**Myoelectric prosthetic hand, left, with table stand**

**Who needs it**
- University groups that study muscle interfaces. They fit the hand to a volunteer's socket, or show it on a table.
- 25 hands a year.

**What it must do**
- Power, key and three-digit grips, chosen by muscle signals alone; the other hand isn't free to help.
- Hold 0.7 kg at each fingertip and 1.48 kg at the thumb pad.
- Open at least 90 mm between thumb and index pads.
- Go from open to closed in 2.5 s or less.
- Keep its grip without drawing current.
- Carry a 12 kg bag hung from one curled finger.
- Survive a knock on the back of an open finger. An overload may cost only small, cheap parts.
- Let a bystander free any grip when the power is lost.

**Size and mass**
- Hand without stand: 600 g at most.
- 95 mm at most across the knuckles.
- 220 mm at most from the lower edge of the 50 mm wrist to the middle fingertip.
- The stand's foot fits a 120 mm circle, and the hand stands freely on it.

**What it connects to**
- Adult prosthetic wrist size, 50 mm across.
- An outside two-cell pack, 7.4 V.
- Two active electrodes for 4.8 to 7.2 V, with signals of 0 to 5 V.
- A computer's USB port, isolated from the wearer to IEC 60601-1 (2 MOPP).
- A stop button that cuts the motors without software.

**Environment**
- Indoors and dry.
- A 20 N tug on any cable must not reach its connections.

**Cost**
- EUR 3,000 a hand, built and tested.
- All tooling together EUR 5,000 at most, written off over the first year.

## Design

**What the grips ask of a finger**

Fingers that curl naturally bend at two joints, so a fingertip load works on both. With the finger open, 0.7 kg is 6.9 N at 77 mm from the knuckle, or 0.53 N m. Whatever couples the joints adds about 0.31 N m. Each finger therefore needs up to 0.84 N m.

The bag is harsher. With the finger bent to 65°, 118 N hangs some 38 mm in front of the knuckle: 4.5 N m, which must be held with no current.

**One motor for each movement**

One motor pulling all four fingers through a balance beam would save parts. But in a three-digit grip the index and middle fingers must stop at a bend of their own, and the combined load would need a far larger motor. I give each finger its own drive. The thumb gets two, because the other hand isn't free to turn it across the palm. That makes six small 100:1 gear motors of one type, with three shaft lengths, which also suits the cost aim.

**A screw in the palm, not a worm at the knuckle**

A worm wheel that fits inside the finger's root, about 12 mm across, has a pitch radius of 6 mm at most. The bag puts 4.5 N m / 6 mm = 750 N on one tooth. At module 0.8, 5 mm width and a tooth form factor of 0.3 that is over 600 MPa, too much for bronze.

A 4 x 1 mm lead screw spreads the load over a whole nut. The motor stands in the palm below the knuckle and turns the screw. A bronze nut pulls a crank on the finger through two links.

- With the finger open the crank's lever is 5.6 mm, so the payload needs 0.84 N m / 5.6 mm = 150 N.
- The screw then asks 150 N x 1.7 mm x 0.27 = 0.07 N m. The driver's limit of 1.1 A allows 0.11 N m.
- The stroke is 9.6 mm. At 310 rpm and 1 mm a turn it takes 1.9 s.
- The thread's lead angle is about 5°, below its friction angle of about 10° when greased, so it holds without a brake.

A thrust ball bearing takes the pull, and a bronze plate guides the screw, so the gearbox sees only torque. The drive reaches 66 mm below the knuckle and fills most of the palm's length. The motor's 10 mm side lies across the hand. That leaves about 4 mm between the drives at their lower ends, where the fingers' splay brings them together.

**A finger that gives before it breaks**

Two stainless rods run from a fixed pin beside the knuckle to the distal phalanx. They curl the middle joint from 11° to 89° as the knuckle turns through 90°. The little finger has shorter rods and stays more bent, from 29° to 107°.

The nut can only pull, because its trunnions sit in 7.5 mm slots of the links. A knock on the back folds an open finger by up to 65°. A spring of 4 to 6 N, caged between the rods, opens it again.

Two plastic pins are the fuses:

- The 3 mm crank pin of carbon-filled PEEK shears at 2 x 7.1 mm² x 85 MPa = 1200 N. The bag puts about 730 N on it at 65°, and 790 N at 70°, where the controller stops the finger.
- The 2 mm pin at the rods' fixed end shears at 2 x 3.1 mm² x 53 MPa = 330 N, which is about 34 N on a straight fingertip.

The phalanx is printed, and the resin round the crank's bush is as little as 1.4 mm thick. Alone it would see up to 790 N / (2 x 1.4 x 9.4 mm²) = 30 MPa under the bag, before any notch effect. So a 0.8 mm plate of hard stainless strip is bonded into each flank and ties crank to knuckle.

**The thumb pushes from inside its own body**

The thumb's 14.5 N acts 72 mm from its root. With the wires that bend its tip, the root needs 1.54 N m. A drive in the palm would have to pass this through the swing joint, so the motor lies inside the thumb. Its nut pushes on two steel arms fixed in the bracket. The lever is 8.3 mm: 185 N, or about 205 N with friction in the pins. That asks 0.095 N m of the 0.11 N m allowed, the tightest margin of the six drives. The body is two printed halves on a steel plate that guides the nut.

For the swing, a worm and a 17-tooth bronze wheel turn the bracket from 15° to 95° out of the palm's plane in 0.7 s. A worm works here because the drive only positions the thumb: 0.25 N m on a 6.8 mm radius is 37 N on a tooth.

**Metal where the load is greatest, printed resin elsewhere**

The tooling aim settles the shells. There are 19 different plastic pieces in the hand, and EUR 5,000 would leave about EUR 260 for each injection mould. They are printed in tough resin, with running bores reamed. Stand and collar are filament prints in PETG. The grip pads, fingertips and sleeves must be soft, so the tooling money goes into simple silicone press moulds.

Frame and knuckle comb are milled from 6061 aluminium. Each holds half of every knuckle pin's groove, and 13 M2 screws clamp them together. A one-piece block would need the pins threaded in from the side, through neighbouring posts. Links, rods and plates are laser-cut, with reamed pivots; lead screws, axles and most bushes are turned.

**Power, signals and leads**

One board under the back cover carries six bridges, which limit and report their motors' currents. Grip force is judged from current. Each drive finds a stop just past its open end, and its encoder counts from there. The stop button is normally closed and acts directly on the motor rail's switch. The serial lead is isolated in its USB plug. The thumb's lead has one free loop at the root and one at the swing, with a tie between them.

**Assembly and service**

Each finger is built with its drive and laid on the frame. The comb then closes over all four. The swing drive is built on the wrist ring and pushed up into the palm shell. Palm, board, back cover and sleeves follow. The hand leaves its stand by one pin and one shoulder screw. A sheared crank pin is renewed with the back cover, the palm and the comb off and the finger lifted out; the rods' pin also needs the knuckle pin drawn.

**Check against the brief**

- Grips by muscle signals alone: met in layout, with six powered movements; control to be tested.
- 0.7 kg at a fingertip: met by calculation, 0.84 N m against a peak of 1.23. It exceeds the rated 0.46 N m, so the motor may give it only until the screw holds.
- 1.48 kg at the thumb: met by calculation for the drive with the thumb open; the rest of its travel and the printed bracket are to be tested.
- Opening: met, more than 110 mm with the thumb opposed, where 90 mm is asked.
- Closing: met, 1.9 s of the 2.5 s allowed, at the motor's free speed.
- Holding without current: met by the thread angle of the five lead screws. The swing's worm has a lead angle of 7° and also relies on the friction of its bearings. Both are to be tested for creep under vibration.
- 12 kg bag: met by calculation with the finger at 65°, 730 N on a pin good for 1200 N. Near 90° the crank's lever falls to 3.4 mm, and the same bag could shear the pin. By its encoder's count the controller therefore stops each finger at 70°, where the pin bears 118 N x 39 mm / 5.8 mm = 790 N; this loosens the grip on thin objects. That stays open: the crank must keep a longer lever towards 90°, or the buyer must say how thin a handle has to be held. At two thirds of its strength the plastic pin may also creep or tire, so its life under the bag has to be worked out. The whole finger is to be tested.
- Knock and overload: a knock is met up to 65° of folding; shear loads to be tested. Overload is missed in part, as the thumb has no fuse. Its two crank studs must become shear pins, sized to bear together more than the 240 N or so that the motor can give at its driver's limit, but less than the printed bracket bears.
- Release without power: missed in part. A 1.5 mm hex key winds the thumb open. The four fingers stay locked, so a hook grip can't be freed. Each finger's screw must get a release that works from outside; its way past board and motor has to be worked out, and may cost room in the palm.
- Mass: met against 600 g on an estimate of 580 g with the stand, but without the steel disc in its foot; to be weighed.
- Knuckles: met, 86 mm of 95 mm. Length: met, about 195 mm of 220 mm.
- Stand: met, 109 mm foot in a 120 mm circle. Empty, it would tip at 5.7 N x 50 mm / 260 mm, about 1 N at a fingertip. A steel disc of 0.54 kg, 94 mm across and 10 mm thick, is therefore screwed from below to four ribs in the hollow foot, and raises this to (5.7 N + 5.3 N) x 50 mm / 260 mm = 2.1 N. That still only displays the hand. In demonstrations a screw clamp, which comes with each hand, holds the stand to the table: its jaw, 18 x 9 mm at most, passes through one of the foot's notches and presses on the disc, 14 mm inside the rim. For 0.7 kg at a fingertip it must press with (6.9 N x 260 mm - 11 N x 50 mm) / 14 mm = 90 N. The thumb's load, up to 183 mm above the table, asks for more: (14.5 N x 183 mm - 11 N x 50 mm) / 14 mm = 150 N.
- 50 mm wrist: missed in part. The diameter is met, but nothing couples the hand to the volunteer's socket. How a coupling takes the place of the collar and locks in the socket has to be worked out.
- 7.4 V pack, electrodes (fed with 5 V), isolation (a bought lead rated 5 kV, 2 MOPP) and stop (in the gate line of the motor rail's switch): met.
- Indoors and dry: met; the joints are open and have no seals.
- 20 N cable tug: missed in part. Ties take it at the hand, which is to be tested; the buttons and plugs at the harness's far ends have none. Each button must get a housing that clamps its cable against the 20 N, and each plug one that clamps the leads on both sides of it, or the tug would part them. How these housings close and grip the leads has to be worked out.
- Cost: not costed. Before release, parts, assembly and tests must be priced for 25 hands a year against EUR 3,000 each, and the moulds of the five silicone pieces against EUR 5,000. Printed shells, laser-cut links and one type of motor serve it.

The model below doesn't yet have the fingers' release, the coupling to a socket, the thumb's shear pins, the table clamp or the cable housings. It can't be released before the fingers can be freed, the thumb has its pins and the hand can be coupled to a socket; the cable housings must be ready by the first delivery.

design.py (build123d, millimetres) builds the pieces and their assembly, and ends with product, the parts list, where each made piece names the folder of its shop programs. Its other words: bodies: what moves as one, the first standing still; joins: how the copies of a body hold; joints: a tree, each at 0 in the pose drawn; loops: pins that close a linkage; couples: gears, screws, belts and cables; springs: their two ends; cables: drawn only; order: each copy with the way it comes from, and how far; show: about six seconds of the product at work; yearly: how many are made in a year; spec: the ratings, loads, sizes and flows of such a product; drives: what moves each axis; tools: tool points with their payload. Part 1 of 4:

FILE: design.py
"""Left myoelectric hand with six drives, on its table stand."""

import cmath
import functools
import math

from build123d import *


# Stand and collar, about their own axis
STAND_Y = 3
STAND_H = 72
STAND_ROWS = [(54.5, 0), (50.5, 20), (45, 40), (39, 56), (33.5, 66), (27, STAND_H)]  # radius, height
STAND_WALL = 3
STAND_TURN = -102  # where the lock screw and the first notch lie
NOTCH_W, NOTCH_H, NOTCHES = 20, 22, 4  # a clamp's jaw passes through a notch, over the weight
WEIGHT_D, WEIGHT_T, WEIGHT_LIFT, WEIGHT_SINK = 94, 10, 0.2, 7  # the lift leaves the foot standing on its rim
WEIGHT_SCREWS = [(x, y) for x in (-30.5, 30.5) for y in (-30.5, 30.5)]
COLLAR_D, COLLAR_H, COLLAR_RIM, COLLAR_FLOOR = 50, 11, 4, 6
SPIGOT_D, SPIGOT_L = 40, 16
LOCK_Z, LOCK_SEAT = 62, 23
FITTING_D, FITTING_T = 40, 2.5
FITTING_SCREWS = [(x, y) for x in (-6, 6) for y in (-12.5, 15)]
LUG_IN, LUG_OUT = 10, 14

# The hand's own origin: on the frame's face, in the middle, at the top of the wrist ring
HAND_Z = 96
WRIST_PIN, WRIST_KNOB = (2.5, -11), (10, -5)  # y, z
KNOB_D, KNOB_SHOULDER, KNOB_THREAD = 4, 10, 7  # the knob's ground shoulder pins lug to block
KNOB_BORE, KNOB_TAP = 7.5, 14  # depths in the block
BLOCK_SCREWS = [(-5.5, 0.5), (5.5, 0.5), (0, 7)]
RING_D, RING_Y, RING_T, RING_SEAT = 48, -14, 4, 2
RING_SCREWS = [(-8, -5), (8, -5), (3, -29)]
PALM_ROWS = [(-RING_T, -18.5, 18), (0, -21, 20), (10, -28, 25.5), (20, -33.5, 29.5), (36, -38.5, 34.5), (52, -40.5, 38.3), (67, -41.3, 41), (76, -41.5, 42)]  # height, thumb side, little-finger side
PLATE_T, FRAME_T = 3, 6.5
COMB_T, WALL = 13.2, 1.6
PALM_T = COMB_T + WALL
SHELL_TOP = [(-45, 75), (-22, 75), (-15, 77), (-3, 77), (3, 73.5), (17, 72.5), (23, 69.5), (38, 67), (46, 67)]
FRAME_STEP = [(-45, 69), (-20, 69), (0, 69), (20, 64), (46, 63)]  # the frame is full thickness above this line
HEEL_ROWS = [(0.2, -23.5, 23.5, 23.2, 2), (8, -25, 26, 23, 2), (16, -26, 28, 19.5, 2.1), (23, -26, 29, 13, 2.3), (29, -25, 29, 6.5, 2.8), (34, -24, 28, 2.6, 4)]  # height, sides, rise, fullness
HEEL_SCREWS = [(-3, 31, 19), (22.5, 31, 19), (21, 12.6, 24), (20, 5.6, 25)]  # x, z, head's seat
HEEL_WINDOW = [(17, 26), (27, 26.5), (25.4, 11.5), (19, 11.5)]
HEEL_HOLE = (15.7, 16.3, 1.5)  # x, z, diameter
SIDE_SCREWS, SIDE_SEATS, SIDE_BOSS = [(-37.5, 44.3), (37.8, 63)], (15.5, 13.5), 4.6  # the head on the thumb's side stands proud
SHELL_SCREWS = [(-15, 4), (15, 4)]  # from the back
PAD_T, PAD_LIP, PAD_NIP = 1.8, 0.7, 0.15  # a screw's head squeezes the lip by the nip, and then stands on a boss of the shell
PAD_BOSS, PAD_TAP, PAD_DRILL = 3.2, 3.3, 3.9  # the boss, and the blind thread in the comb
PAD_SLOT = 0.3  # the shell's two holes for the pad's screws are so much longer than wide
PAD_DIMPLE = (30.3, 60.6)
SEAM_IN, SEAM_W, SEAM_ENDS = 2.6, 0.5, (3, 59)  # the seam down the palm's little-finger edge
PAD_EDGE = [(-38.5, 72), (-21, 73), (-16, 74), (-3.5, 74), (1.5, 70.8), (16, 69.6), (21.5, 67), (35.5, 64.3), (28, 34.4), (-24, 34.4), (-30.5, 41), (-37.5, 48)]
PAD_CENTRE, PAD_PITCH, PAD_GROOVES = (-29.5, 39.5), 3.45, 16
PAD_SCREWS = [(-32, 68.5), (26, 61.5)]
PAD_STUDS, STUD_D = [(-19, 37.5), (-2, 37.5), (13, 37.5)], 2.4
COVER_ROWS = [(7.5, 7), (18, 11), (36, 13), (52, 13), (69, 10)]  # height, rise of the back cover
COVER_SCREWS = [(-32.6, 27.5), (25.7, 19.5), (-37.3, 65), (35, 56)]
BOARD_W, BOARD_H, BOARD_T, BOARD_AT, BOARD_LIFT = 54, 38, 1.2, (-2, 44), 1.5
BOARD_BOSS, BOARD_R = 2.2, 0.8
BOARD_HOLES = [(-18.5, 13.3), (17.3, 14.5), (0, -6)]
FINGER_SOCKETS, SIDE_SOCKETS, HARNESS_SOCKET, SOCKET_Z = (21.1, 9.3, -9.3, -21.1), -6.3, 5.7, 1.5  # along the board's edges, and over it
SUPPLY_PADS, PAD_RECESS = [(-10.5, 15.5), (-10.5, 11.5)], 1  # plus and minus, and the room under their wires' ends
LEAD_D = 1.3
SUPPLY_D, SIGNAL_D, BUTTON_D, USB_D = 1.5, 1.2, 0.8, 3.5
LEAD_WINDOW = (6, 11, -65)  # width, height and place under each knuckle
SWING_WINDOW = (3.6, 10.4, (7.6, -48))  # beside the little finger's motor, clear of the comb; it passes a JST SH plug of 9 x 2.8
THUMB_LEAD, LEAD_NOTCH = (-37.2, 36.5), 3.2  # the thumb's lead is laid into an open groove of the shell, and notches of frame and cover
LEAD_TIE, CHEEK_TIE, PALM_TIE = 3, (8, -9.9), (1, -8)  # the bore of its ties, x and y of one on the far root cheek, and of one in the groove
HARNESS_TIE, TIE_BORE = (9, 17.4, 15), 6.4  # an eye on the cover, to which the harness is tied

# Fingers. Each has its origin on its knuckle; y, z pairs lie in its plane
FINGERS = {"index": (-30.5, 84, -4.5, 4), "middle": (-10.5, 86, -0.5, 1), "ring": (9.5, 83, 4.5, 0), "little": (29.5, 78, 10, 4)}  # x, z, splay, flexion as it stands
POSTS = [(-39.2, 83), (-20.5, 84), (-0.3, 83.5), (20, 78.5), (38.3, 75.5)]  # x of the screws, z of the middle
POST_ARC, POST_START, POST_H, POST_BEVEL = 16.4, -1.5, 14.5, 2.5
GAP_ROUND, FLANK_ROUND = 0.7, 2  # blends of the posts' fronts: along the fingers' gaps, and on the hand's two flanks
POST_SCREWS = [(-2, 10.5), (9.3, 6)]  # height over the post's middle, head's seat
APRON_SCREWS = [(-18.6, 43.3), (-2, 42.3), (14.3, 39)]
APRON_SEAT = 9
COMB_PINS, COMB_PIN_L, COMB_REAM, COMB_DRILL = [(-20, 74), (18.2, 69.5)], 8, 4.8, 6.5  # two dowels set the comb on the frame
POST_EDGES = [-45, *(x for x, *_ in FINGERS.values()), 46]
GAP_W, GAP_FLOOR, PIN_GROOVE = 12, -7.3, 15.4
CORNER = 1.6  # inside corners of frame and comb
FLEX = 90
HOME, HOME_R, HOME_Y = 3, 1.2, -1.6  # so far past its open end each drive meets a stop, and its encoder is zeroed; on a finger the nut meets a lobe
LONG, SHORT = 40, 36  # knuckle to middle joint
JOINT_Y = -3
CORE_W, CHEEK_T, SLOT_W = 9.4, 3, 5.2
ROOT_R, CHEEK_START, CHEEK_SINK = 6.2, 16.3, 1.4
FINGER_FRONT, FINGER_BACK = -10.6, 4.5
KNUCKLE_PIN, LINK_PIN, CRANK_PIN, TRUNNION_D = 2.5, 2, 3, 2.2  # dowels, and the nut's trunnions
ANCHOR_PIN_L, ROD_PIN_L, CRANK_PIN_L, JOINT_PIN_L, KNUCKLE_PIN_L = 5, 9, 11.8, 14, 16
PEG_D, PEG_L, PEG_GAP = 3, 1.5, 0.4  # two pegs of the core key each cheek; pegs and screws have the gap for the prints' scatter
CRANK, CRANK_R = (-5.7, 4), 3.4  # the lever is 5.6 with the finger open and 7 half shut
KNUCKLE_BUSH, KNUCKLE_COLLAR, CRANK_BUSH, SIDE_PLAY = 6, 6.4, 4, 0.15  # bronze bushes, bonded into the core
CRANK_PLATE = [(0, 0, 4.5), (5.4, 4.6, -2), (2.4, 14.5, 1), (-4, 21, 1.6), (-7.6, 9.2, -2), (*CRANK, CRANK_R)]  # y, z and radius of its corners
ROD_ROOT = (3.8, 3.4)
ROD_EYE = (-4.2, 3.5)  # on the distal phalanx
ROD_L = {LONG: 40.9, SHORT: 35.8}  # the short rod keeps the little finger more bent
LINK_L, LINK_T, THIN = 14.4, 1, 0.8
LINK_SLOT = 7.5  # the nut only pulls: a knock on its back folds an open finger by 65 degrees
ROD_X, LINK_X = 2, 5.3
SPRING_WIRE_D, SPRING_D, SPRING_COILS, SPRING_FREE, SPRING_L = 0.45, 4.6, 19, 32, 18.7  # the return spring gives 4 N in the open finger and 6.1 N in the fist
ROD_WINDOW, WINDOW_W, WINDOW_RAIL = (11, 31), 3.5, 0.8  # it lies in a window of each rod
SEAT_AT, SEAT_PIN, SEAT_PIN_L, SEAT_OUT, SEAT_TILT = (0.7, 14.2), 1.5, 10, 3.7, {LONG: 17, SHORT: 20}  # and stands on a pin in the core
ANCHOR_T, ANCHOR_R, ANCHOR_BACK, ANCHOR_SCREW, ANCHOR_END = 3, 2.7, 4.5, -9.5, -11.7
ANCHOR_SEAT = (ANCHOR_END - 2, ANCHOR_END + 7)
TIP_ROWS = [(0, 9.3, 0, 7.3, 7.6, 2.8), (-0.6, 19, 7, 7.3, 7.9, 2.6), (-2.8, 29, 17, 7, 7.3, 2.4), (-6.2, 37.5, 24, 6.4, 6.2, 2.2)]  # y, z, lean, half width, half depth, fullness
TIP_DOME, TIP_WALL, TIP_SCREW = 7, 1.9, (1.5, 14)
SLEEVE_WALL, SLEEVE_START, SLEEVE_DOME, SLEEVE_PULP = 1.3, 16, 10.5, 0.8
SLEEVE_THIN = 0.7  # the wall where it bends over the middle joint

# Finger drive, along the finger's z
DRIVE_Y = -5.5
SCREW_D, SCREW_LEAD, SCREW_TIP = 4, 1, -9.4
NUT_H, NUT_FRONT, SLIDE_PLAY = 6.4, 3.2, 0.05  # the nut slides between the frame and the floor of its channel
CHANNEL_END, THRUST_D, THRUST_H = -23.5, 9, 4
HUB_D, HUB_L, HUB_BORE_L = 7, 5, 4.2
DRIVE_PLATE_W, DRIVE_PLATE_H, BEARING_PLATE_T, BULKHEAD = 12, 12.8, 2, 1.5  # bearing plate and motor plate
THRUST_Z = CHANNEL_END - BEARING_PLATE_T
HUB_GAP, END_PLAY, PLATE_PLAY = 0.1, 0.25, 0.15  # the hub is set on its shaft with a feeler; the bay is longer and deeper than the stack, which scatters by 0.18 and 0.1
MOTOR_Z = THRUST_Z - THRUST_H - HUB_L - HUB_GAP - BULKHEAD
BAY_END = MOTOR_Z - END_PLAY
BAY_W, LEAD_IN = 15.2, 0.4  # the comb's pocket for both plates, and the chamfer of its mouth
MOTOR_BOSS, MOTOR_SCREWS = 4, 9  # the N20's pilot, and the pitch of its two M1.6 holes
MOTOR_W, MOTOR_H, GEARBOX_L, CAN_L, MOTOR_L = 12, 10, 9, 15, 29.5  # N20 gear motor with encoder
SHAFT_D, SHAFT_FLAT, SHAFT_L = 3, 2.5, 5.5
SET_SCREW = 2.2  # from the hub's end

# Thumb. Its x points away from the swing axis, its y along the joints
SWING_AT, SWING, SWING_RANGE = (-26.5, -26.5), 55, (15, 95)  # angles out of the palm's plane
BRACKET_Z, BRACKET_TOP = 10.5, 32.5
THUMB_ROOT, THUMB_RISE, THUMB_L, THUMB_FLEX = (18, 20.3), 37, 44, (-10, 50)
THUMB_HALF, CHEEK_IN, CHEEK_OUT = 7.3, 7.8, 10.8
THUMB_R, THUMB_END_R = 12.5, 9.8
BODY_SCREWS = [(33.3, 8, 4), (48.9, 6.2, 5.6), (38, -9.3, 5.6), (3, -13, 5.6), (-9.8, -3, 5.6)]  # x, z, head's seat
BODY_BOSS, BODY_DIMPLE, TIP_SEAM = 1.9, (50, -5.5), 21
BRACKET_SCREWS = [(3.2, 28.4), (2.9, 23.3), (3.4, 17.4), (5.4, 13)]
CROSS_Z, CROSS_D, CROSS_L = 13.8, 2, 12  # the shoulder screw that keys the torque arms to the swing shaft
TIP_CHEEK_SCREWS = [(13.8, -1.6), (18.3, -1.6)]
WIRE_D, WIRE_BEND, WIRE_Y = 1.2, 1.2, 8.1
WIRE_ROOT, WIRE_TIP = (4.5, -6.3), (2.8, 7.3)  # from the root joint and from the tip joint
THUMB_TIP_ROWS = [(0.8, 8.5, 0, 8.2, 9.6, 3.2), (1.4, 19, 0, 8.2, 10.2, 2.8), (0.2, 27, 8, 7.6, 8.8, 2.5), (-1.8, 32.5, 16, 6.8, 6.8, 2.2)]  # as the fingertip's
THUMB_PAD_LINE = [(8, 5), (19, 3.6), (27, 0), (41, -3.2)]
THUMB_PAD_SCREW, THUMB_PAD_SEAT = (30.5, -3.9), 5
AXLE_D, BEARING_BORE, BEARING_D, BEARING_W = 4, 3, 7, 2  # ball bearing 683
AXLE_THREAD, AXLE_FIT, AXLE_SEAT, AXLE_END = 5.5, AXLE_D - 0.02, BEARING_BORE - 0.01, CHEEK_IN + BEARING_W - 0.1

# Thumb drive. Its z runs along the screw, away from the motor, and its x toward the root axle
SCREW_OFFSET, SCREW_TILT = 7, 8.5
THUMB_CRANK, THUMB_LINK_L, THUMB_PIN, THUMB_EYE = 8.3, 5.4, 3, 5.2  # the lever is 8.3 with the thumb open, and never under 7
THUMB_NUT, NUT_TOP, NUT_FOOT, NUT_COLLAR = 5, 3, 4, 3.8  # the nut's length and width, and its two sliding faces
ARM_Y, ARM_T, ARM_BUSH, ARM_COLLAR, ARM_PRESS = 2.6, 1.5, 5.5, 6.6, 0.03
THUMB_LINK_Y, STUD_FLANGE = ARM_Y + ARM_T + 0.1, (4, 0.4)
THUMB_PIN_END = THUMB_LINK_Y + LINK_T + 0.05
THUMB_SCREW_TIP, KEEPER_Z, SHIM_T = 4.2, -9.9, 0.2  # the shim is chosen from 0.1 to 0.5, for an end play under 0.1
THUMB_HUB_L, THUMB_BORE_L, THUMB_SHAFT_L = 4.5, 3.7, 8.5
THUMB_THRUST_D, THUMB_THRUST_H = 8, 3.5
THUMB_HUB = KEEPER_Z - BULKHEAD - SHIM_T - SLIDE_PLAY - THUMB_HUB_L
THUMB_MOTOR_Z = THUMB_HUB - THUMB_THRUST_H - BULKHEAD
RELEASE_KEY, RELEASE_DEPTH, RELEASE_DRILL, RELEASE_HOLE = 1.5, 2, 3, 2.5  # without power, a hex key winds the thumb open through a hole under its root
STUB_Y, STUB_FLANGE, STUB_FLANGE_T = MOTOR_H / 2 + 0.15, 7.5, 0.6  # the motor lies between the two stub axles of the tip

# Worm stage of the swing
MODULE, TEETH, PRESSURE_ANGLE, WHEEL_W, WORM_PD, BACKLASH = 0.8, 17, 25, 5, 6.4, 0.06
WHEEL_ROOM = MODULE * (TEETH + 2) / 2 + 0.4
CENTRES = (MODULE * TEETH + WORM_PD) / 2
WORM_LEAD = math.pi * MODULE
HELIX = math.degrees(math.atan(MODULE / WORM_PD))
WORM_R, WORM_ROOT = WORM_PD / 2 + MODULE, WORM_PD / 2 - 1.25 * MODULE
WORM_HALF, WORM_HUB, WORM_END, WORM_SHOULDER = 3, -5.7, -9.7, 3.6
BUSH_BORE, BUSH_D, BUSH_L = 3, 6, 3  # sintered bush at the worm's free end
WORM_MOTOR = WORM_END - 0.1 - BULKHEAD
THRUST_PLATE, HUB_BUSH, HUB_BUSH_T = 11.8, 9.9, 1
SWING_WALL = 3.5  # between the swing's worm and its motor
SWING_MOTOR = WORM_END - 0.1 - SWING_WALL
WHEEL_PIN, WHEEL_HOLE, WHEEL_PIN_R = 1.53, 1.5, 4  # slotted spring pins ISO 8752, squeezed in drilled holes
SHAFT_FOOT, SHAFT_TOP, FLANGE_Z, FLANGE_D, FLANGE_T = -3.3, 36.2, 0.1, 11, 1.5
PILOT_D, PILOT_TOP = 2, 44  # the shaft's thin end, which leads it through bracket and lug, and stands out of the dome
SWING_Z = FLANGE_Z + FLANGE_T + WHEEL_W / 2

GLUE_GAP, FIRM, PLAY = 0.2, 0.02, 0.03  # round what is bonded in resin; a pin's press in a reamed hole, and its play
PRINTED_PLAY = PLAY - 0.01  # of a running bore in resin, before its reamer takes the last hundredth
PILOT = {1.7: 1.3, 2.2: 1.7, 2.9: 2.3}  # thread-forming screws in plastic
LOW = (Align.CENTER, Align.CENTER, Align.MIN)
HIGH = (Align.CENTER, Align.CENTER, Align.MAX)


def between(rows, at):
    """The row at a value of its first column, on a smooth curve that never overshoots the rows."""
    k = max(i for i in range(len(rows) - 1) if i == 0 or rows[i][0] <= at)
    rates = [[(v - u) / (b[0] - a[0]) for u, v in zip(a, b)] for a, b in zip(rows, rows[1:])]
    slopes = [rates[0], *([2 * p * q / (p + q) if p * q > 0 else 0 for p, q in zip(a, b)] for a, b in zip(rates, rates[1:])), rates[-1]]
    h = rows[k + 1][0] - rows[k][0]
    t = (at - rows[k][0]) / h
    return [(1 + 2 * t) * (1 - t) ** 2 * a + t * (1 - t) ** 2 * h * p + t * t * (3 - 2 * t) * b + t * t * (t - 1) * h * q for a, b, p, q in zip(rows[k], rows[k + 1], slopes[k], slopes[k + 1])]


def steps(first, last, count):
    return [first + (last - first) * k / (count - 1) for k in range(count)]


def turned(point, angle):
    p = complex(*point) * cmath.rect(1, math.radians(angle))
    return p.real, p.imag


def heading(a, b):
    return math.degrees(math.atan2(b[1] - a[1], b[0] - a[0]))


def full_oval(angle, fullness):
    """A point of the unit oval: fullness 2 is a circle, 4 nearly a square."""
    c, s = math.cos(math.radians(angle)), math.sin(math.radians(angle))
    r = (abs(c) ** fullness + abs(s) ** fullness) ** (-1 / fullness)
    return r * c, r * s


def on_digit(row, angle, wall=0.0):
    """A point on a digit's section."""
    y, z, lean, half_w, half_d, fullness = row
    u, v = full_oval(angle, fullness)
    dy, dz = turned((v * (half_d - wall), 0), lean)
    return Vector(u * (half_w - wall), y + dy, z + dz)


def along(rows, share):
    """A digit's section at a share of its length."""
    run = [0]
    for a, b in zip(rows, rows[1:]):
        run.append(run[-1] + math.dist(a[:2], b[:2]))
    return between([(s / run[-1], *row) for s, row in zip(run, rows)], share)[1:]


def digit(rows, dome, wall=0.0, count=9, seam=54):
    """A smooth digit through its sections, closed by a dome; with a wall, the room inside it."""
    sections = [(*r[:3], r[3] - wall, r[4] - wall, r[5]) for r in (along(rows, s) for s in steps(0, 1, count))]
    y, z, lean, half_w, half_d, fullness = sections[-1]
    for angle in (22, 42, 60, 74, 84):
        dy, dz = turned((0, (dome - wall) * math.sin(math.radians(angle))), lean)
        sections.append((y + dy, z + dz, lean, half_w * math.cos(math.radians(angle)), half_d * math.cos(math.radians(angle)), fullness))
    return Solid.make_loft([Wire([Edge.make_spline([on_digit(r, a) for a in range(seam, seam + 360, 18)], periodic=True, parameters=list(range(21)))]) for r in sections])


def pimples(rows, shares, middle, pitch, across):
    """Places of the grip's pimples, in staggered lines on one side of a digit."""
    spots = [(along(rows, s), middle + pitch * (j - (across - 1 - k % 2) / 2)) for k, s in enumerate(shares) for j in range(across - k % 2)]
    return [Plane(on_digit(row, a, 0.25), z_dir=on_digit(row, a) - on_digit(row, a, 1)).location for row, a in spots]


def half_oval(z, x0, x1, rise, fullness, base):
    """A section that rises from the plane y = base."""
    points = [Vector((x0 + x1) / 2 + u * (x1 - x0) / 2, base + v * rise, z) for u, v in (full_oval(a, fullness) for a in steps(0, 180, 19))]
    return Wire([Edge.make_spline(points, parameters=list(range(19))), Edge.make_line(points[-1], points[0])])


def face_y(y):
    """A plane for x, z sketches that looks out of the palm."""
    return Plane.XZ.offset(-y)


def rounded(points, radius):
    """A closed outline with all its corners rounded."""
    with BuildSketch(mode=Mode.PRIVATE) as outline:
        with BuildLine():
            Polyline(*points, close=True)
        make_face()
        if radius:
            fillet(outline.vertices(), radius)
    return outline.sketch


def belt(circles):
    """The outline that a string takes round circles (x, y, radius), listed anticlockwise; a negative radius is a hollow."""
    touch = []
    for (x, y, r), (u, v, s) in zip(circles, circles[1:] + circles[:1]):
        way = complex(u - x, v - y)
        out = way / abs(way) * cmath.rect(1, -math.acos((r - s) / abs(way)))
        touch.append((complex(x, y) + r * out, complex(u, v) + s * out))
    xy = lambda p: (p.real, p.imag)
    with BuildSketch(mode=Mode.PRIVATE) as outline:
        with BuildLine():
            for (a, b), (c, _), (x, y, r) in zip(touch, touch[1:] + touch[:1], circles[1:] + circles[:1]):
                Line(xy(a), xy(b))
                if r:
                    TangentArc(xy(b), xy(c), tangent=xy(b - a))
        make_face()
    return outline.sketch


def knuckle(name):
    x, z, splay, _ = FINGERS[name]
    return Pos(x, 0, z) * Rot(0, splay, 0)


def knuckles_flat():
    """The fingers' places in an x, z sketch."""
    return [Pos(x, z) * Rot(0, 0, -splay) for x, z, splay, _ in FINGERS.values()]


def length(name):
    return SHORT if name == "little" else LONG


def linkage(span, flex):
    """A finger at a flexion: crank pin, nut, middle joint, the rod's eye, and the lean of the distal phalanx."""
    crank, joint = turned(CRANK, flex), turned((JOINT_Y, span), flex)
    nut = (DRIVE_Y, crank[1] - math.sqrt(LINK_L**2 - (crank[0] - DRIVE_Y) ** 2))
    reach, arm = math.dist(joint, ROD_ROOT), math.hypot(*ROD_EYE)
    to_eye = heading(joint, ROD_ROOT) - math.degrees(math.acos((reach**2 + arm**2 - ROD_L[span] ** 2) / (2 * reach * arm)))
    eye = [a + b for a, b in zip(joint, turned((arm, 0), to_eye))]
    return crank, nut, joint, eye, (to_eye - heading((0, 0), ROD_EYE)) % 360


def spring_seat(span, flex):
    """How far along the rods from their root the return spring stands on its pin."""
    over = turned([a - b for a, b in zip(SEAT_AT, turned(ROD_ROOT, -flex))], -SEAT_TILT[span])[1] + SEAT_PIN / 2
    return over / math.sin(math.radians(heading(ROD_ROOT, linkage(span, flex)[3]) - flex - SEAT_TILT[span]))


def tie_room():
    """The way of a tie's band round a lead and the bar that it leaves, and the room of its head."""
    with BuildPart(mode=Mode.PRIVATE) as room:
        Cylinder(LEAD_TIE / 2 + 1, 2.2)
        with Locations((LEAD_TIE / 2 + 1.6, 0)):
            Box(3.2, 3.7, 3.7)
        Hole(LEAD_TIE / 2 - 0.02)
    return room.part


# Stand and wrist


def make_stand():
    """A hollow cone with a socket for the collar, and with notches and the weight's ribs in its foot."""
    inner = [(r - STAND_WALL, z) for r, z in STAND_ROWS[:3]] + [(35.8, 55), (31, 63.5)]
    socket = SPIGOT_D / 2 + 0.15
    with BuildPart() as stand:
        with BuildSketch(Plane.XZ):
            with BuildLine():
                Spline(*STAND_ROWS)
                Polyline(STAND_ROWS[-1], (socket + 0.6, STAND_H), (socket, STAND_H - 0.6), (socket, STAND_H - SPIGOT_L), (socket + 4, STAND_H - SPIGOT_L), (socket + 4, 66.5), (27.5, 66.5), inner[-1])
                Spline(*inner)
                Line(inner[0], STAND_ROWS[0])
            make_face()
        revolve(axis=Axis.Z)
        for k in range(NOTCHES):
            with BuildSketch(Plane.YZ.rotated((0, 0, 360 * k / NOTCHES)).offset(42)):
                RectangleRounded(NOTCH_W, 2 * NOTCH_H, 5)
            extrude(amount=15, mode=Mode.SUBTRACT)
        seat = WEIGHT_LIFT + WEIGHT_T
        for k in range(NOTCHES):  # ribs between the notches, to which the weight is screwed
            with BuildSketch(Plane(Rot(0, 0, 360 * (k + 0.5) / NOTCHES) * Plane.XZ.location)):
                add(rounded([(39, seat), (51, seat), (46, 30), (39, 22)], 0))
            extrude(amount=4, both=True)
        with Locations(*[(x, y, seat) for x, y in WEIGHT_SCREWS]):
            Cylinder(PILOT[2.9] / 2, 8, align=LOW, mode=Mode.SUBTRACT)
        with BuildSketch(Plane.YZ.offset(socket + 2)):  # boss of the lock screw
            with Locations((0, LOCK_Z + 1)):
                Rectangle(10, 10)
        extrude(amount=8)
        with Locations(Plane.YZ.offset(LOCK_SEAT + 20) * Pos(0, LOCK_Z)):
            CounterBoreHole(1.6, 2.9, 20, 25)
    return stand.part


def make_stand_weight():
    """A steel disc in the stand's foot, on which a clamp's jaw can press."""
    with BuildPart() as weight:
        Cylinder(WEIGHT_D / 2, WEIGHT_T, align=LOW)
        chamfer(weight.edges().filter_by(GeomType.CIRCLE), 0.5)
        with Locations(*[(x, y, 0) for x, y in WEIGHT_SCREWS]):
            Cylinder(1.6, WEIGHT_T, align=LOW, mode=Mode.SUBTRACT)
            Cylinder(3.1, WEIGHT_SINK, align=LOW, mode=Mode.SUBTRACT)
    return weight.part


def make_collar():
    """The white cup under the wrist; its spigot stands in the stand."""
    r, bore = COLLAR_D / 2, SPIGOT_D / 2 - 7
    with BuildPart() as collar:
        with BuildSketch(Plane.XZ):
            with BuildLine():
                Polyline((0, COLLAR_FLOOR), (r - COLLAR_RIM, COLLAR_FLOOR), (r - COLLAR_RIM, COLLAR_H), (r, COLLAR_H), (r, 0), (SPIGOT_D / 2, 0), (SPIGOT_D / 2, 0.8 - SPIGOT_L),
                         (SPIGOT_D / 2 - 0.8, -SPIGOT_L), (bore, -SPIGOT_L), (bore, -10), (0, 2), close=True)
            make_face()
        revolve(axis=Axis.Z)
        fillet(collar.edges().group_by(Axis.Z)[-1], 1.2)
        with Locations(*[(x, y - STAND_Y, COLLAR_FLOOR) for x, y in FITTING_SCREWS]):
            Hole(2, 7)  # for heat-set inserts
        with Locations(Plane.YZ.rotated((0, 0, STAND_TURN)).offset(SPIGOT_D / 2) * Pos(0, LOCK_Z - STAND_H)):
            Hole(PILOT[2.9] / 2, 8)
    return collar.part


FITTING_Z = STAND_H + COLLAR_FLOOR - HAND_Z
LUG = [(-4, FITTING_Z + FITTING_T), (14, FITTING_Z + FITTING_T), (14, -3), (12, -1), (7, -1), (2, -6), (-1, -6), (-4, -9)]


def make_wrist_fitting():
    """A disc with two lugs that take the wrist block."""
    with BuildPart() as fitting:
        with Locations((0, STAND_Y, FITTING_Z)):
            Cylinder(FITTING_D / 2, FITTING_T, align=LOW)
        for x in (-LUG_OUT, LUG_IN):
            with BuildSketch(Plane.YZ.offset(x)):
                add(rounded(LUG, 0))
            extrude(amount=LUG_OUT - LUG_IN)
        with Locations(*[(x, y, FITTING_Z) for x, y in FITTING_SCREWS]):
            Cylinder(1.7, FITTING_T, align=LOW, mode=Mode.SUBTRACT)
        with Locations(Plane.YZ.offset(LUG_OUT)):
            with Locations(WRIST_PIN):
                Hole((3 - FIRM) / 2, 2 * LUG_OUT)
            with Locations(WRIST_KNOB):
                Hole((KNOB_D + PLAY) / 2, LUG_OUT)
    return fitting.part


BLOCK = [(-3, -14.5), (8, -14.5), (13.5, -9), (13.5, -1), (9, 3.5), (9, 11), (PLATE_T, 11), (PLATE_T, -RING_T - 0.3), (-3, -RING_T - 0.3)]
BLOCK_HALF = LUG_IN - 0.03


def block_outline(corners=BLOCK):
    with BuildSketch(mode=Mode.PRIVATE) as outline:
        add(rounded(corners, 0))
        fillet([v for v in outline.vertices() if math.dist((v.X, v.Y), BLOCK[4]) < 0.1], 5.5)
    return outline.sketch


def make_wrist_block():
    """Joins the frame to the fitting: it is pinned, and locked by the knob's shoulder in a reamed bore."""
    with BuildPart() as block:
        with BuildSketch(Plane.YZ):
            add(block_outline())
        extrude(amount=BLOCK_HALF, both=True)
        with Locations(Plane.YZ.offset(BLOCK_HALF)):
            with Locations(WRIST_PIN):
                Hole((3 + PLAY) / 2, 2 * BLOCK_HALF)
            with Locations(WRIST_KNOB):
                CounterBoreHole(1.5, (KNOB_D + PLAY) / 2, KNOB_BORE, KNOB_TAP + 0.9)
        with Locations(face_y(PLATE_T)):
            with Locations(*BLOCK_SCREWS):
                Hole(1.5, 11)
    return block.part


# Frame, comb and shells


def palm_side(z):
    return between(PALM_ROWS, z)[1:]


FLANKS = [[(-41.5, 75.2), (-42.9, POSTS[0][1] + POST_H)], [(41, 67.2), PALM_ROWS[-1][::-2], (43, POSTS[-1][1] + POST_H)]]  # of the two outer posts, from foot to top


def post_tops():
    """The outline round the five posts, from the little finger's side to the thumb's; the gaps are cut from it."""
    edges = [FLANKS[1][-1][0], *(x for x, *_ in list(FINGERS.values())[::-1]), FLANKS[0][-1][0]]
    return [(x, z + POST_H) for (_, z), a, b in zip(POSTS[::-1], edges, edges[1:]) for x in (a, b)]


def finger_gaps(corner=CORNER):
    with BuildSketch(mode=Mode.PRIVATE) as gaps:
        with Locations(*knuckles_flat()):
            with Locations((0, GAP_FLOOR)):
                RectangleRounded(GAP_W, 30, corner, align=(Align.CENTER, Align.MIN))
    return gaps.sketch


def pin_groove():
    """The whole of a knuckle pin's seat; frame and comb have one half each."""
    with BuildPart(mode=Mode.PRIVATE) as groove:
        with BuildSketch():
            SlotCenterToCenter(PIN_GROOVE, KNUCKLE_PIN)
            Rectangle(20, 4, align=(Align.CENTER, Align.MIN), mode=Mode.INTERSECT)
        revolve(axis=Axis.X)
    return groove.part


def frame_outline(corner=CORNER):
    with BuildSketch(mode=Mode.PRIVATE) as outline:
        with BuildLine():
            left, right = [(x, z) for z, x, _ in PALM_ROWS], [(x, z) for z, _, x in PALM_ROWS]
            for side in (left, right):
                for k in range(1, 6, 2):
                    ThreePointArc(*side[k:k + 3])
                Line(*side[:2])
            Line(left[0], right[0])
            Polyline(right[-1], *post_tops(), left[-1])
        make_face()
        add(finger_gaps(corner), mode=Mode.SUBTRACT)
    return outline.sketch


def board_holes():
    return [(BOARD_AT[0] - u, BOARD_AT[1] + v) for u, v in BOARD_HOLES]


def pad_recess():
    (u, v), (_, w) = SUPPLY_PADS
    return BOARD_AT[0] - u, BOARD_AT[1] + (v + w) / 2


def post_screws():
    """x, z and the head's seat; the screws of a post follow the splay of its fingers."""
    splays = [s for _, _, s, _ in FINGERS.values()]
    leans = [(a + b) / 2 for a, b in zip(splays[:1] + splays, splays + splays[-1:])]
    return [(round(x + up * math.tan(math.radians(lean)), 1), z + up, seat) for up, seat in POST_SCREWS for (x, z), lean in zip(POSTS, leans)]


def anchor_screws():
    return [tuple((p * Pos(0, ANCHOR_SCREW)).position)[:2] for p in knuckles_flat()]


def frame_taps():
    return [(x, z) for x, z, _ in post_screws()] + APRON_SCREWS + SIDE_SCREWS + COVER_SCREWS + board_holes()


def lead_notch(x, width=LEAD_NOTCH):
    """A notch for the thumb's lead, open toward the thumb's side; x is the centre of its round end."""
    with BuildSketch(mode=Mode.PRIVATE) as notch:
        with Locations((x - 5, THUMB_LEAD[1])):
            SlotCenterToCenter(10, width)
    return notch.sketch


def swing_window():
    return knuckles_flat()[-1] * Pos(*SWING_WINDOW[2])


def drive_seats():
    """Width, top, bottom and depth of the frame's seats for a drive's plates and for its motor."""
    return [(DRIVE_PLATE_W + 2 * PLATE_PLAY, CHANNEL_END, BAY_END, DRIVE_Y + DRIVE_PLATE_H / 2 + PLATE_PLAY), (MOTOR_H + 0.3, MOTOR_Z + 4, MOTOR_Z - MOTOR_L + 1, DRIVE_Y + MOTOR_W / 2 + 0.1)]


def seat_reliefs():
    """Centres of the cutter that clears the corners of the plates' seat."""
    width, top, bottom, _ = drive_seats()[0]
    return [(s * (width / 2 - 1), z) for s in (-1, 1) for z in (top - 1, bottom + 1)]


def make_frame():
    """The plate that carries everything; its edge shows bright between the shells."""
    with BuildPart() as frame:
        with BuildSketch(Plane.XZ):
            add(frame_outline())
        extrude(amount=-FRAME_T)
        with BuildSketch(face_y(PLATE_T)):  # the back is thinned under the cover
            add(rounded([(-45, -10), (46, -10), *FRAME_STEP[::-1]], 0))
        extrude(amount=-FRAME_T, mode=Mode.SUBTRACT)
        with BuildSketch(face_y(PLATE_T)):  # bosses of the board
            with Locations(*board_holes()):
                Circle(BOARD_BOSS)
        extrude(amount=-BOARD_LIFT)
        with BuildSketch(face_y(PLATE_T)):
            with Locations(pad_recess()):
                SlotOverall(LEAD_WINDOW[1], LEAD_WINDOW[0], rotation=90)
        extrude(amount=PAD_RECESS, mode=Mode.SUBTRACT)
        with BuildSketch(Plane.XZ):  # the motor leads pass here
            with Locations(*[p * Pos(0, LEAD_WINDOW[2]) for p in knuckles_flat()]):
                SlotOverall(LEAD_WINDOW[1], LEAD_WINDOW[0], rotation=90)
            with Locations(swing_window()):
                RectangleRounded(*SWING_WINDOW[:2], CORNER)
            add(lead_notch(THUMB_LEAD[0]))
        extrude(amount=-FRAME_T, mode=Mode.SUBTRACT)
        for k, (width, top, bottom, depth) in enumerate(drive_seats()):  # each drive stands in its seats before the comb goes on
            with BuildSketch(Plane.XZ):
                with Locations(*knuckles_flat()):
                    with Locations((0, (top + bottom) / 2)):
                        RectangleRounded(width, top - bottom, CORNER)
                    if k == 0:
                        with Locations(*seat_reliefs()):
                            Circle(1.5)
            extrude(amount=-depth, mode=Mode.SUBTRACT)
        with BuildSketch(Plane.XZ):  # seats of the rod anchors
            with Locations(*knuckles_flat()):
                with Locations((0, sum(ANCHOR_SEAT) / 2)):
                    SlotOverall(ANCHOR_SEAT[1] - ANCHOR_SEAT[0], ANCHOR_T + 0.2, rotation=90)
        extrude(amount=-ANCHOR_BACK, mode=Mode.SUBTRACT)
        for (_, z), a, b in zip(POSTS, POST_EDGES, POST_EDGES[1:]):  # the posts' tops are bevelled at the back
            with BuildSketch(Plane.YZ.offset(a)):
                add(rounded([(FRAME_T - POST_BEVEL - 1, z + POST_H + 1), (FRAME_T + 1, z + POST_H - POST_BEVEL - 1), (FRAME_T + 1, z + POST_H + 1)], 0))
            extrude(amount=b - a, mode=Mode.SUBTRACT)
        with Locations(*[knuckle(n) for n in FINGERS]):
            add(pin_groove(), mode=Mode.SUBTRACT)
        with Locations(Plane.XZ):
            with Locations(*frame_taps()):
                Hole(1, FRAME_T)
            with Locations(*anchor_screws()):
                Hole(0.9, FRAME_T)
            with Locations(*COMB_PINS):  # reamed H7 for the m6 dowels
                Hole(LINK_PIN / 2, FRAME_T)
            with Locations(*SHELL_SCREWS):
                Hole(1.2, FRAME_T)
            with Locations(*BLOCK_SCREWS):
                CounterSinkHole(1.7, 3.4, FRAME_T, 90)
    return frame.part


def comb_outline():
    """The posts and the apron below them, which lies inside the palm shell and holds the drives."""
    apron = [(-37.7, 75.2), (-37.7, 59), (-36.7, 48), (-34, 45), (-33.4, 39.5), (10, 36), (31.2, 35.6), (34.6, 53.5), (35.3, 67.2)]
    with BuildSketch(mode=Mode.PRIVATE) as outline:
        with BuildLine():
            Polyline(*apron, *FLANKS[1][:-1], *post_tops(), FLANKS[0][0], close=True)
        make_face()
        fillet([v for v in outline.vertices() if any(math.dist((v.X, v.Y), apron[k]) < 0.1 for k in (0, 3, 4, 6, 8))], 3.4)
    return outline.sketch


def drive_pockets():
    """Width, top, bottom and depth of each pocket of a finger drive."""
    return [(GAP_W, GAP_FLOOR + 4, CHANNEL_END - 4, NUT_FRONT + SLIDE_PLAY - DRIVE_Y), (BAY_W, CHANNEL_END, BAY_END, DRIVE_PLATE_H / 2 + PLATE_PLAY - DRIVE_Y),
            (MOTOR_H + 0.3, MOTOR_Z + 4, MOTOR_Z - 16, MOTOR_W / 2 + 0.1 - DRIVE_Y)]


def bay_lead_in():
    width, top, bottom, _ = drive_pockets()[1]
    with BuildPart(mode=Mode.PRIVATE) as mouth:
        with BuildSketch(Plane.XZ):
            with Locations((0, (top + bottom) / 2)):
                RectangleRounded(width + 2 * LEAD_IN, top - bottom + 2 * LEAD_IN, CORNER + LEAD_IN)
        extrude(amount=2 * LEAD_IN, taper=45)
    return mouth.part


def make_knuckle_comb():
    """The five polished posts, in one with the housing of the four finger drives."""
    with BuildPart() as comb:
        with BuildSketch(Plane.XZ):
            add(comb_outline())
        extrude(amount=COMB_T)
        for (_, z), a, b in zip(POSTS, POST_EDGES, POST_EDGES[1:]):  # each post curves back, so that the finger can pass over it
            with BuildSketch(Plane.YZ.offset(a)):
                with Locations((-COMB_T - 1, z + POST_START)):
                    Rectangle(COMB_T + 2, 25, align=Align.MIN)
                with Locations((POST_ARC - COMB_T, z + POST_START)):
                    Circle(POST_ARC, mode=Mode.SUBTRACT)
            extrude(amount=b - a, mode=Mode.SUBTRACT)
        with BuildSketch(Plane.XZ):
            add(finger_gaps())
        extrude(amount=COMB_T, mode=Mode.SUBTRACT)
        on_flank = lambda edge: abs(edge.center().X) > FLANKS[1][0][0]
        fillet([e for e in comb.edges().filter_by(GeomType.ELLIPSE) if not on_flank(e)], GAP_ROUND)
        fillet([e for e in comb.edges().filter_by(on_flank) if e.bounding_box().min.Y < 0.01 - COMB_T and e.bounding_box().size.Z > 1], FLANK_ROUND)
        for width, top, bottom, depth in drive_pockets():
            with BuildSketch(Plane.XZ):
                with Locations(*knuckles_flat()):
                    with Locations((0, (top + bottom) / 2)):
                        RectangleRounded(width, top - bottom, CORNER)
            extrude(amount=depth, mode=Mode.SUBTRACT)
        with Locations(*[knuckle(n) for n in FINGERS]):
            add(bay_lead_in(), mode=Mode.SUBTRACT)
            add(pin_groove(), mode=Mode.SUBTRACT)
        for x, z, seat in post_screws() + [(*p, APRON_SEAT) for p in APRON_SCREWS]:
            with Locations(face_y(-COMB_T) * Pos(x, z)):
                CounterBoreHole(1.1, 2.1, COMB_T - seat, COMB_T)
        with Locations(face_y(-COMB_T)):
            with Locations(*PAD_SCREWS):
                Hole(1, PAD_TAP)
                Hole(0.8, PAD_DRILL)
        with Locations(Plane.XZ.reverse()):
            with Locations(*[(x, -z) for x, z in COMB_PINS]):
                Hole(RUNNING / 2, COMB_REAM)
                Hole(0.9, COMB_DRILL)
    return comb.part


def palm_flare(z):
    return 3.5 * max(1 - z / 22, 0) ** 2


@functools.cache
def palm_skin(wall=0.0):
    """The palm in front of the frame; with a wall, the room inside it."""
    sections = []
    for z in steps(-2 * bool(wall), 78 + 2 * bool(wall), 14):
        x0, x1 = palm_side(z)
        flare, side = palm_flare(z), wall * (1 + 0.2 * max(1 - z / 40, 0))
        with BuildSketch(Plane.XY.offset(z), mode=Mode.PRIVATE) as section:
            add(rounded([(x0 + side, wall), (x0 - flare + side, wall - PALM_T), (x1 + flare - side, wall - PALM_T), (x1 - side, wall)], 0))
            fillet(section.vertices().group_by(Axis.Y)[0], 3.2 - wall)
        sections.append(section.sketch.wires()[0])
    return Solid.make_loft(sections)


SWING_PLACE = Pos(*SWING_AT)
SWING_WORM = Plane((SWING_AT[0], SWING_AT[1] + CENTRES, SWING_Z), x_dir=(0, -1, 0), z_dir=(-1, 0, 0)).location


CASE_R = WHEEL_ROOM + 1.3


def swing_case(radius=CASE_R):
    """Plan of the swing drive's case."""
    x, y = SWING_AT
    with BuildSketch(mode=Mode.PRIVATE) as plan:
        add(belt([(x, y, radius), (x + 10, y + 2.4, 1), (x + 10, y + 15.5, 1), (x - 6, y + 13, 2.4)]))
    return plan.sketch


def worm_rooms(motor=WORM_MOTOR):
    """Radius, from and to of the rooms round a worm, along its axis."""
    end = WORM_SHOULDER + BUSH_L
    return [(HUB_D / 2 + 0.4, WORM_END, WORM_HUB), (WORM_R + 0.2, WORM_HUB, WORM_HALF + 0.3), (BUSH_D / 2, WORM_HALF + 0.3, end), (BUSH_BORE / 2 + 0.2, end, end + 0.2), (2.3, motor, WORM_END)]


def plate_rooms():
    """Width, from and to of the seats of a worm's thrust plate and hub bush."""
    return [(THRUST_PLATE + 0.2, WORM_MOTOR, WORM_END - 0.05), (HUB_BUSH + 0.1, WORM_END - 0.05, WORM_END + HUB_BUSH_T)]


def swing_seats():
    """The room that motor, thrust plate and hub bush of the swing take; it lies partly in the shell and partly in the wrist ring."""
    with BuildPart(mode=Mode.PRIVATE) as seats:
        for width, a, b in plate_rooms() + [(MOTOR_W + 0.1, SWING_MOTOR - MOTOR_L - 0.6, SWING_MOTOR)]:
            with BuildSketch(Plane(SWING_WORM).offset(a)):
                Rectangle(width, MOTOR_H)
            extrude(amount=b - a)
    return seats.part


def swing_stop():
    """A block under the thumb's upper lug, which the far root cheek meets at the swing's home."""
    home = SWING_PLACE * Rot(0, 0, 180 + SWING_RANGE[0] - HOME)
    with BuildPart(mode=Mode.PRIVATE) as block:
        with BuildSketch(Plane(home * Plane.XZ.location).offset(CHEEK_IN + 0.6)):
            add(rounded([(-6, 24), (0, 24), (0, 31), (-1.6, 31), (-1.6, BRACKET_TOP + 1), (-6, BRACKET_TOP + 1)], 0))
            add(root_outline(), mode=Mode.SUBTRACT)
        extrude(amount=5)
        with Locations((0, WALL / 2 - PALM_T, 0)):
            Box(100, 50, 100, align=(Align.CENTER, Align.MAX, Align.CENTER), mode=Mode.INTERSECT)
    return block.part


def palm_seam():
    with BuildPart(mode=Mode.PRIVATE) as seam:
        with BuildSketch(face_y(0.3 - PALM_T)):
            with BuildLine():
                line = [(palm_side(z)[1] + palm_flare(z) - SEAM_IN - 1, z) for z in steps(*SEAM_ENDS, 9)]
                left, right = Spline(*line), Spline(*[(x + SEAM_W, z) for x, z in line])
                Line(left @ 0, right @ 0)
                Line(left @ 1, right @ 1)
            make_face()
        extrude(amount=1)
    return seam.part


def thumb_column(more=0.0):
    """Plan of the web that carries the thumb's upper lug."""
    near, far = 8.6 - more, 19
    with BuildSketch(mode=Mode.PRIVATE) as plan:
        with Locations(SWING_PLACE):
            corner = turned((far, -8 - 2 * more), SWING)
            add(rounded([turned((near, -4 - more), SWING), corner, (corner[0], far), turned((far, 8 + more), SWING), turned((near, 4 + more), SWING)], 0))
        with Locations((0, -PALM_T + 0.5)):
            Rectangle(100, 50, align=(Align.CENTER, Align.MAX), mode=Mode.INTERSECT)
    return plan.sketch


CRADLE_X, CRADLE_L, CRADLE_H = SWING_AT[0] + 7.5, 30, SWING_Z + MOTOR_H / 2 + WALL  # of the swing motor
LUG_BRIDGE = [(-31.5, 0), (-19, 0), (-19, 1.3), (-24.2, 1.3), (-27.6, 4.7), (-30, 4.7), (-31.5, 3.2)]  # x, height over the lug's underside; behind the dome
PALM_TIE_PLACE = Plane((THUMB_LEAD[0] + PALM_TIE[0], PALM_TIE[1], THUMB_LEAD[1]), x_dir=(-1, 0, 0), z_dir=(0, 1, 0)).location

def make_palm_shell():
    """The palm's front, with the case of the swing drive and the thumb's upper lug."""
    x, y = SWING_AT
    lug = BRACKET_TOP + 0.3
    with BuildPart() as shell:
        add(palm_skin())
        add(palm_skin(WALL), mode=Mode.SUBTRACT)
        add(palm_seam(), mode=Mode.SUBTRACT)
        with BuildPart():  # the side screws' bosses are solid from the frame into the wall
            with BuildSketch(Plane.XZ):
                with Locations(*SIDE_SCREWS):
                    Circle(SIDE_BOSS / 2)
            extrude(amount=PALM_T)
            add(palm_skin(WALL / 4), mode=Mode.INTERSECT)
        with Locations(face_y(-SIDE_SEATS[0]) * Pos(*SIDE_SCREWS[0])):
            Cylinder(SIDE_BOSS / 2 - 0.2, 4.5, align=HIGH)
        with BuildPart():  # wall of the groove for the thumb's lead
            with BuildSketch(Plane.XZ):
                add(lead_notch(THUMB_LEAD[0] - 0.3, LEAD_NOTCH + 2))
            extrude(amount=PALM_T)
            add(palm_skin(WALL / 2), mode=Mode.INTERSECT)
        with Locations(face_y(-PALM_T)):  # hard seats of the pad's screws
            with Locations(*PAD_SCREWS):
                Cylinder(PAD_BOSS / 2, PAD_LIP, align=LOW)
        with BuildPart():
            with BuildSketch(Plane.XZ):
                for u, v in SHELL_SCREWS:
                    with Locations((u + math.copysign(6, u), v)):
                        SlotCenterToCenter(12, 5.4)
            extrude(amount=9)
            add(palm_skin(WALL / 2), mode=Mode.INTERSECT)
        with BuildSketch():
            for u, v in RING_SCREWS:
                with Locations((u, (v - PALM_T + WALL / 2) / 2)):
                    SlotCenterToCenter(abs(v + PALM_T - WALL / 2), 5.6, rotation=90)
        extrude(amount=8)
        for u, v, seat in HEEL_SCREWS:
            with BuildSketch(face_y(-12.3)):
                with Locations((u, v)):
                    Circle(2.4)
            extrude(amount=seat - 1.2 - 12.3)
        with BuildSketch():  # case of the swing drive
            add(swing_case())
        extrude(amount=BRACKET_Z - 0.3)
        with Locations((CRADLE_X, y + CENTRES, 0)):
            Box(CRADLE_L, MOTOR_W + 3.2, CRADLE_H, align=(Align.MIN, Align.CENTER, Align.MIN))
        with Locations((HEEL_SCREWS[2][0], WALL - PALM_T, CRADLE_H - WALL)):  # a rib ties the cradle to the nearest boss
            Box(14, 8, 4.4, align=(Align.MAX, Align.MAX, Align.MIN))
        with BuildSketch(Plane.XY.offset(BRACKET_Z - 0.5)):  # web and domed upper lug of the thumb
            add(thumb_column())
        extrude(amount=lug + 1.2 - BRACKET_Z + 0.5)
        with BuildPart() as dome:
            with BuildSketch(Plane.XY.offset(lug)):
                add(belt([(x, y, 6.6), (*(a + b for a, b in zip(SWING_AT, turned((8, 0), SWING))), 3.9)]))
            extrude(amount=6.5)
            fillet(dome.edges().group_by(Axis.Z)[-1], 3.6)
        with BuildSketch(face_y(WALL / 2 - PALM_T)):  # a bridge ties the lug straight into the palm's wall
            add(rounded([(u, lug + v) for u, v in LUG_BRIDGE], 0))
        extrude(amount=10)
        add(swing_stop())
        with Locations((x, y, 0)):
            Cylinder(WHEEL_ROOM, SWING_Z + WHEEL_W / 2 + 0.1, align=LOW, mode=Mode.SUBTRACT)
            Cylinder((AXLE_D + PRINTED_PLAY) / 2, SHAFT_TOP + 0.2, align=LOW, mode=Mode.SUBTRACT)
            Cylinder(PILOT_D / 2 + 0.3, PILOT_TOP, align=LOW, mode=Mode.SUBTRACT)
        for r, a, b in worm_rooms(SWING_MOTOR):  # open below, so that the drive goes in as one
            with BuildSketch(Plane(SWING_WORM).offset(a)):
                Circle(r)
                Rectangle(2 * r, 2 * SWING_Z, align=(Align.CENTER, Align.MIN if Plane(SWING_WORM).y_dir.Z < 0 else Align.MAX))
            extrude(amount=b - a, mode=Mode.SUBTRACT)
        add(swing_seats(), mode=Mode.SUBTRACT)
        with BuildSketch(Plane.XZ):
            add(lead_notch(THUMB_LEAD[0] - 0.3, LEAD_NOTCH - 0.4))
        extrude(amount=PALM_T, mode=Mode.SUBTRACT)
        with BuildSketch(face_y(2)):  # the top edge follows the knuckles
            add(rounded([*SHELL_TOP, (46, 90), (-45, 90)], 0))
        extrude(amount=20, mode=Mode.SUBTRACT)
        with BuildSketch(Plane.XZ):
            add(comb_outline())
        extrude(amount=COMB_T, mode=Mode.SUBTRACT)
        with Locations(PALM_TIE_PLACE):
            add(tie_room(), mode=Mode.SUBTRACT)
        for screw, seat in zip(SIDE_SCREWS, SIDE_SEATS):
            with Locations(face_y(-seat - 2) * Pos(*screw)):
                CounterBoreHole(1.1, 2.1, 2, seat + 2)
        with Locations(face_y(-PALM_T)):
            with Locations(*PAD_STUDS):
                Hole(STUD_D / 2, WALL + 0.2)
        with BuildSketch(face_y(-PALM_T - PAD_LIP)):
            with Locations(*PAD_SCREWS):
                SlotCenterToCenter(PAD_SLOT, 2.1)
        extrude(amount=-(PAD_LIP + WALL + 0.2), mode=Mode.SUBTRACT)
        for u, v, seat in HEEL_SCREWS:
            with Locations(face_y(-seat) * Pos(u, v)):
                Hole(PILOT[2.2] / 2, 7.2)
        with Locations(Plane.XZ.reverse()):
            with Locations(*[(u, -v) for u, v in SHELL_SCREWS]):
                Hole(PILOT[2.2] / 2, 7.5)
        with Locations(*RING_SCREWS):
            Cylinder(PILOT[2.2] / 2, 8, align=LOW, mode=Mode.SUBTRACT)
    return shell.part


def heel_skin(wall=0.0):
    rows = [between(HEEL_ROWS, z) for z in (steps(-1, 27, 10) if wall else steps(HEEL_ROWS[0][0], HEEL_ROWS[-1][0], 12))]
    return Solid.make_loft([half_oval(z, x0 + wall, x1 - wall, wall * (1 + max(z, 0) / 50) - 0.5 * bool(wall) - rise, n, -PALM_T + 0.5 * bool(wall)) for z, x0, x1, rise, n in rows])


def make_heel_cover():
    """The ball of the hand, over the swing motor."""
    with BuildPart() as heel:
        add(heel_skin())
        add(heel_skin(WALL), mode=Mode.SUBTRACT)
        with BuildSketch(Plane.XY.offset(-1)):  # room for the thumb's swing, its web and its drive
            with Locations(SWING_PLACE * Rot(0, 0, 180 + SWING_RANGE[1])):
                with Locations((-20, CHEEK_OUT + 0.8)):
                    Rectangle(70, 30, align=(Align.MIN, Align.MAX))
            add(thumb_column(0.2))
        extrude(amount=40, mode=Mode.SUBTRACT)
        with Locations((CRADLE_X - 0.2, -PALM_T, 0)):
            Box(CRADLE_L + 0.4, 10.5, CRADLE_H + 0.2, align=(Align.MIN, Align.MAX, Align.MIN), mode=Mode.SUBTRACT)
        with BuildSketch(face_y(-PALM_T)):
            add(rounded(HEEL_WINDOW, 1.5))
            with Locations(HEEL_HOLE[:2]):
                Circle(HEEL_HOLE[2] / 2)
        extrude(amount=25, mode=Mode.SUBTRACT)
        with BuildPart():
            for x, z, seat in HEEL_SCREWS[2:]:
                with Locations(face_y(1.2 - seat) * Pos(x, z)):
                    Cylinder(3.2, 12, align=LOW)
            add(heel_skin(WALL / 2), mode=Mode.INTERSECT)
        for x, z, seat in HEEL_SCREWS:  # each screw has a flat seat
            with BuildSketch(face_y(1.2 - seat)):
                with Locations((x, z)):
                    Circle(2.9)
            extrude(amount=1.2)
            with BuildSketch(face_y(1.2 - seat)):
                with Locations((x, z)):
                    Circle(2.6)
            extrude(amount=-10, mode=Mode.SUBTRACT)
            with Locations(face_y(-seat - 15) * Pos(x, z)):
                CounterBoreHole(1.2, 2.25, 15, 17)
    return heel.part


def make_wrist_ring():
    """Closes the palm below. The swing drive is built on it, and goes into the shell with it."""
    x, y = SWING_AT
    with BuildPart() as ring:
        with BuildSketch(Plane.XY.offset(-RING_T)):
            with Locations((0, RING_Y)):
                Circle(RING_D / 2)
            Rectangle(80, 80, align=(Align.CENTER, Align.MAX), mode=Mode.INTERSECT)
        extrude(amount=RING_T)
        chamfer(ring.edges().filter_by(GeomType.CIRCLE), 0.7)
        with BuildSketch(Plane.XY.offset(-1.4)):  # floor of the swing drive
            add(swing_case(CASE_R - 3))
        extrude(amount=1.4)
        with Locations((x, y, 0)):
            Cone(3, CASE_R, 3.8, align=HIGH)
        with Locations((x, y, 0)):  # bearing of the swing shaft
            Hole((AXLE_D + PRINTED_PLAY) / 2, RING_T)
        with Locations((x - WORM_SHOULDER - BUSH_L / 2, y + CENTRES, 0)):  # saddle under the worm's bush
            Box(BUSH_L - 0.4, BUSH_D - 1, SWING_Z - 1.4, align=LOW)
        with Locations(SWING_WORM):
            for r, a, b in worm_rooms()[1:3]:
                with Locations((0, 0, a)):
                    Cylinder(r + 0.2 * (r > WORM_R), b - a, align=LOW, mode=Mode.SUBTRACT)
        add(swing_seats(), mode=Mode.SUBTRACT)
        with Locations(Plane.XY.offset(-RING_T).reverse()):
            with Locations(*[(u, -v) for u, v in RING_SCREWS]):
                CounterBoreHole(1.2, 2.25, RING_T - RING_SEAT, RING_T)
    return ring.part


def cover_skin(wall=0.0):
    sections = []
    for z in steps(COVER_ROWS[0][0] + wall, COVER_ROWS[-1][0] + 2, 10):
        x0, x1 = palm_side(z)
        sections.append(half_oval(z, x0 + 0.3 + 1.2 * wall, x1 - 1 - 1.2 * wall, between(COVER_ROWS, z)[1] - wall + 0.5 * bool(wall), 2.2, PLATE_T - 0.5 * bool(wall)))
    return Solid.make_loft(sections)


COVER_SEAT = 5.6
USB_NOTCH = 21  # its upper end
HARNESS_PORT = (29.3, BOARD_AT[1] + HARNESS_SOCKET)


def make_back_cover():
    """A shallow dome over the board."""
    with BuildPart() as cover:
        add(cover_skin())
        add(cover_skin(WALL), mode=Mode.SUBTRACT)
        with BuildSketch(face_y(PLATE_T)):
            with Locations(*COVER_SCREWS):
                Circle(2.9)
        extrude(amount=PLATE_T - COVER_SEAT - 0.8)
        with BuildSketch(face_y(FRAME_T + 0.1)):  # it laps over the frame's step
            add(rounded([*[(x, z - 0.2) for x, z in FRAME_STEP], (46, 90), (-45, 90)], 0))
        extrude(amount=6, mode=Mode.SUBTRACT)
        with BuildPart() as lip:
            with BuildSketch(face_y(FRAME_T + 0.1)):
                with Locations((0, COVER_ROWS[-1][0] + 2)):
                    Rectangle(100, WALL, align=(Align.CENTER, Align.MAX))
            extrude(amount=-10)
            add(cover_skin(WALL / 2), mode=Mode.INTERSECT)
        with BuildSketch(face_y(FRAME_T)):
            with Locations(*anchor_screws()):
                Circle(1.9)
        extrude(amount=-1.6, mode=Mode.SUBTRACT)
        with Locations(Plane.XZ.reverse().offset(COVER_SEAT + 10)):
            with Locations(*[(x, -z) for x, z in COVER_SCREWS]):
                CounterBoreHole(1.2, 2.2, 10, 14)
        with Locations((0, 0, BLOCK[5][1] + 0.2)):
            Box(2 * LUG_IN + 0.4, 2 * BLOCK[5][0] + 0.4, 10, align=HIGH, mode=Mode.SUBTRACT)
        with BuildSketch(face_y(PLATE_T)):  # every lead leaves by a notch that is open at the rim, so that it is laid in with its plug on
            with Locations((BOARD_AT[0], 0)):
                SlotOverall(2 * USB_NOTCH, USB_D + 0.1, rotation=90)
            with Locations(HARNESS_PORT):
                RectangleRounded(4, 9, 1.5)
                Rectangle(15, SIGNAL_D + 0.3, align=(Align.MIN, Align.CENTER))
            with Locations((BOARD_AT[0] - SUPPLY_PADS[1][0], BOARD_AT[1] + SUPPLY_PADS[1][1] + 10)):
                SlotCenterToCenter(20, SUPPLY_D + 0.4, rotation=90)
            add(lead_notch(THUMB_LEAD[0] + 2.6))
        extrude(amount=-18, mode=Mode.SUBTRACT)
        x, y, z = HARNESS_TIE
        bar = y - TIE_BORE / 2 + 0.3
        with BuildPart():  # the eye of the harness's tie
            with BuildSketch(Plane.YZ.offset(x)):
                add(rounded([(8, z - 4), (bar + 1.3, z - 4), (bar + 1.3, z + 4), (8, z + 4), (8, z + 1.8), (bar, z + 1.8), (bar, z - 1.8), (8, z - 1.8)], 0))
            extrude(amount=1.2, both=True)
            add(cover_skin(WALL / 2), mode=Mode.SUBTRACT)
    return cover.part
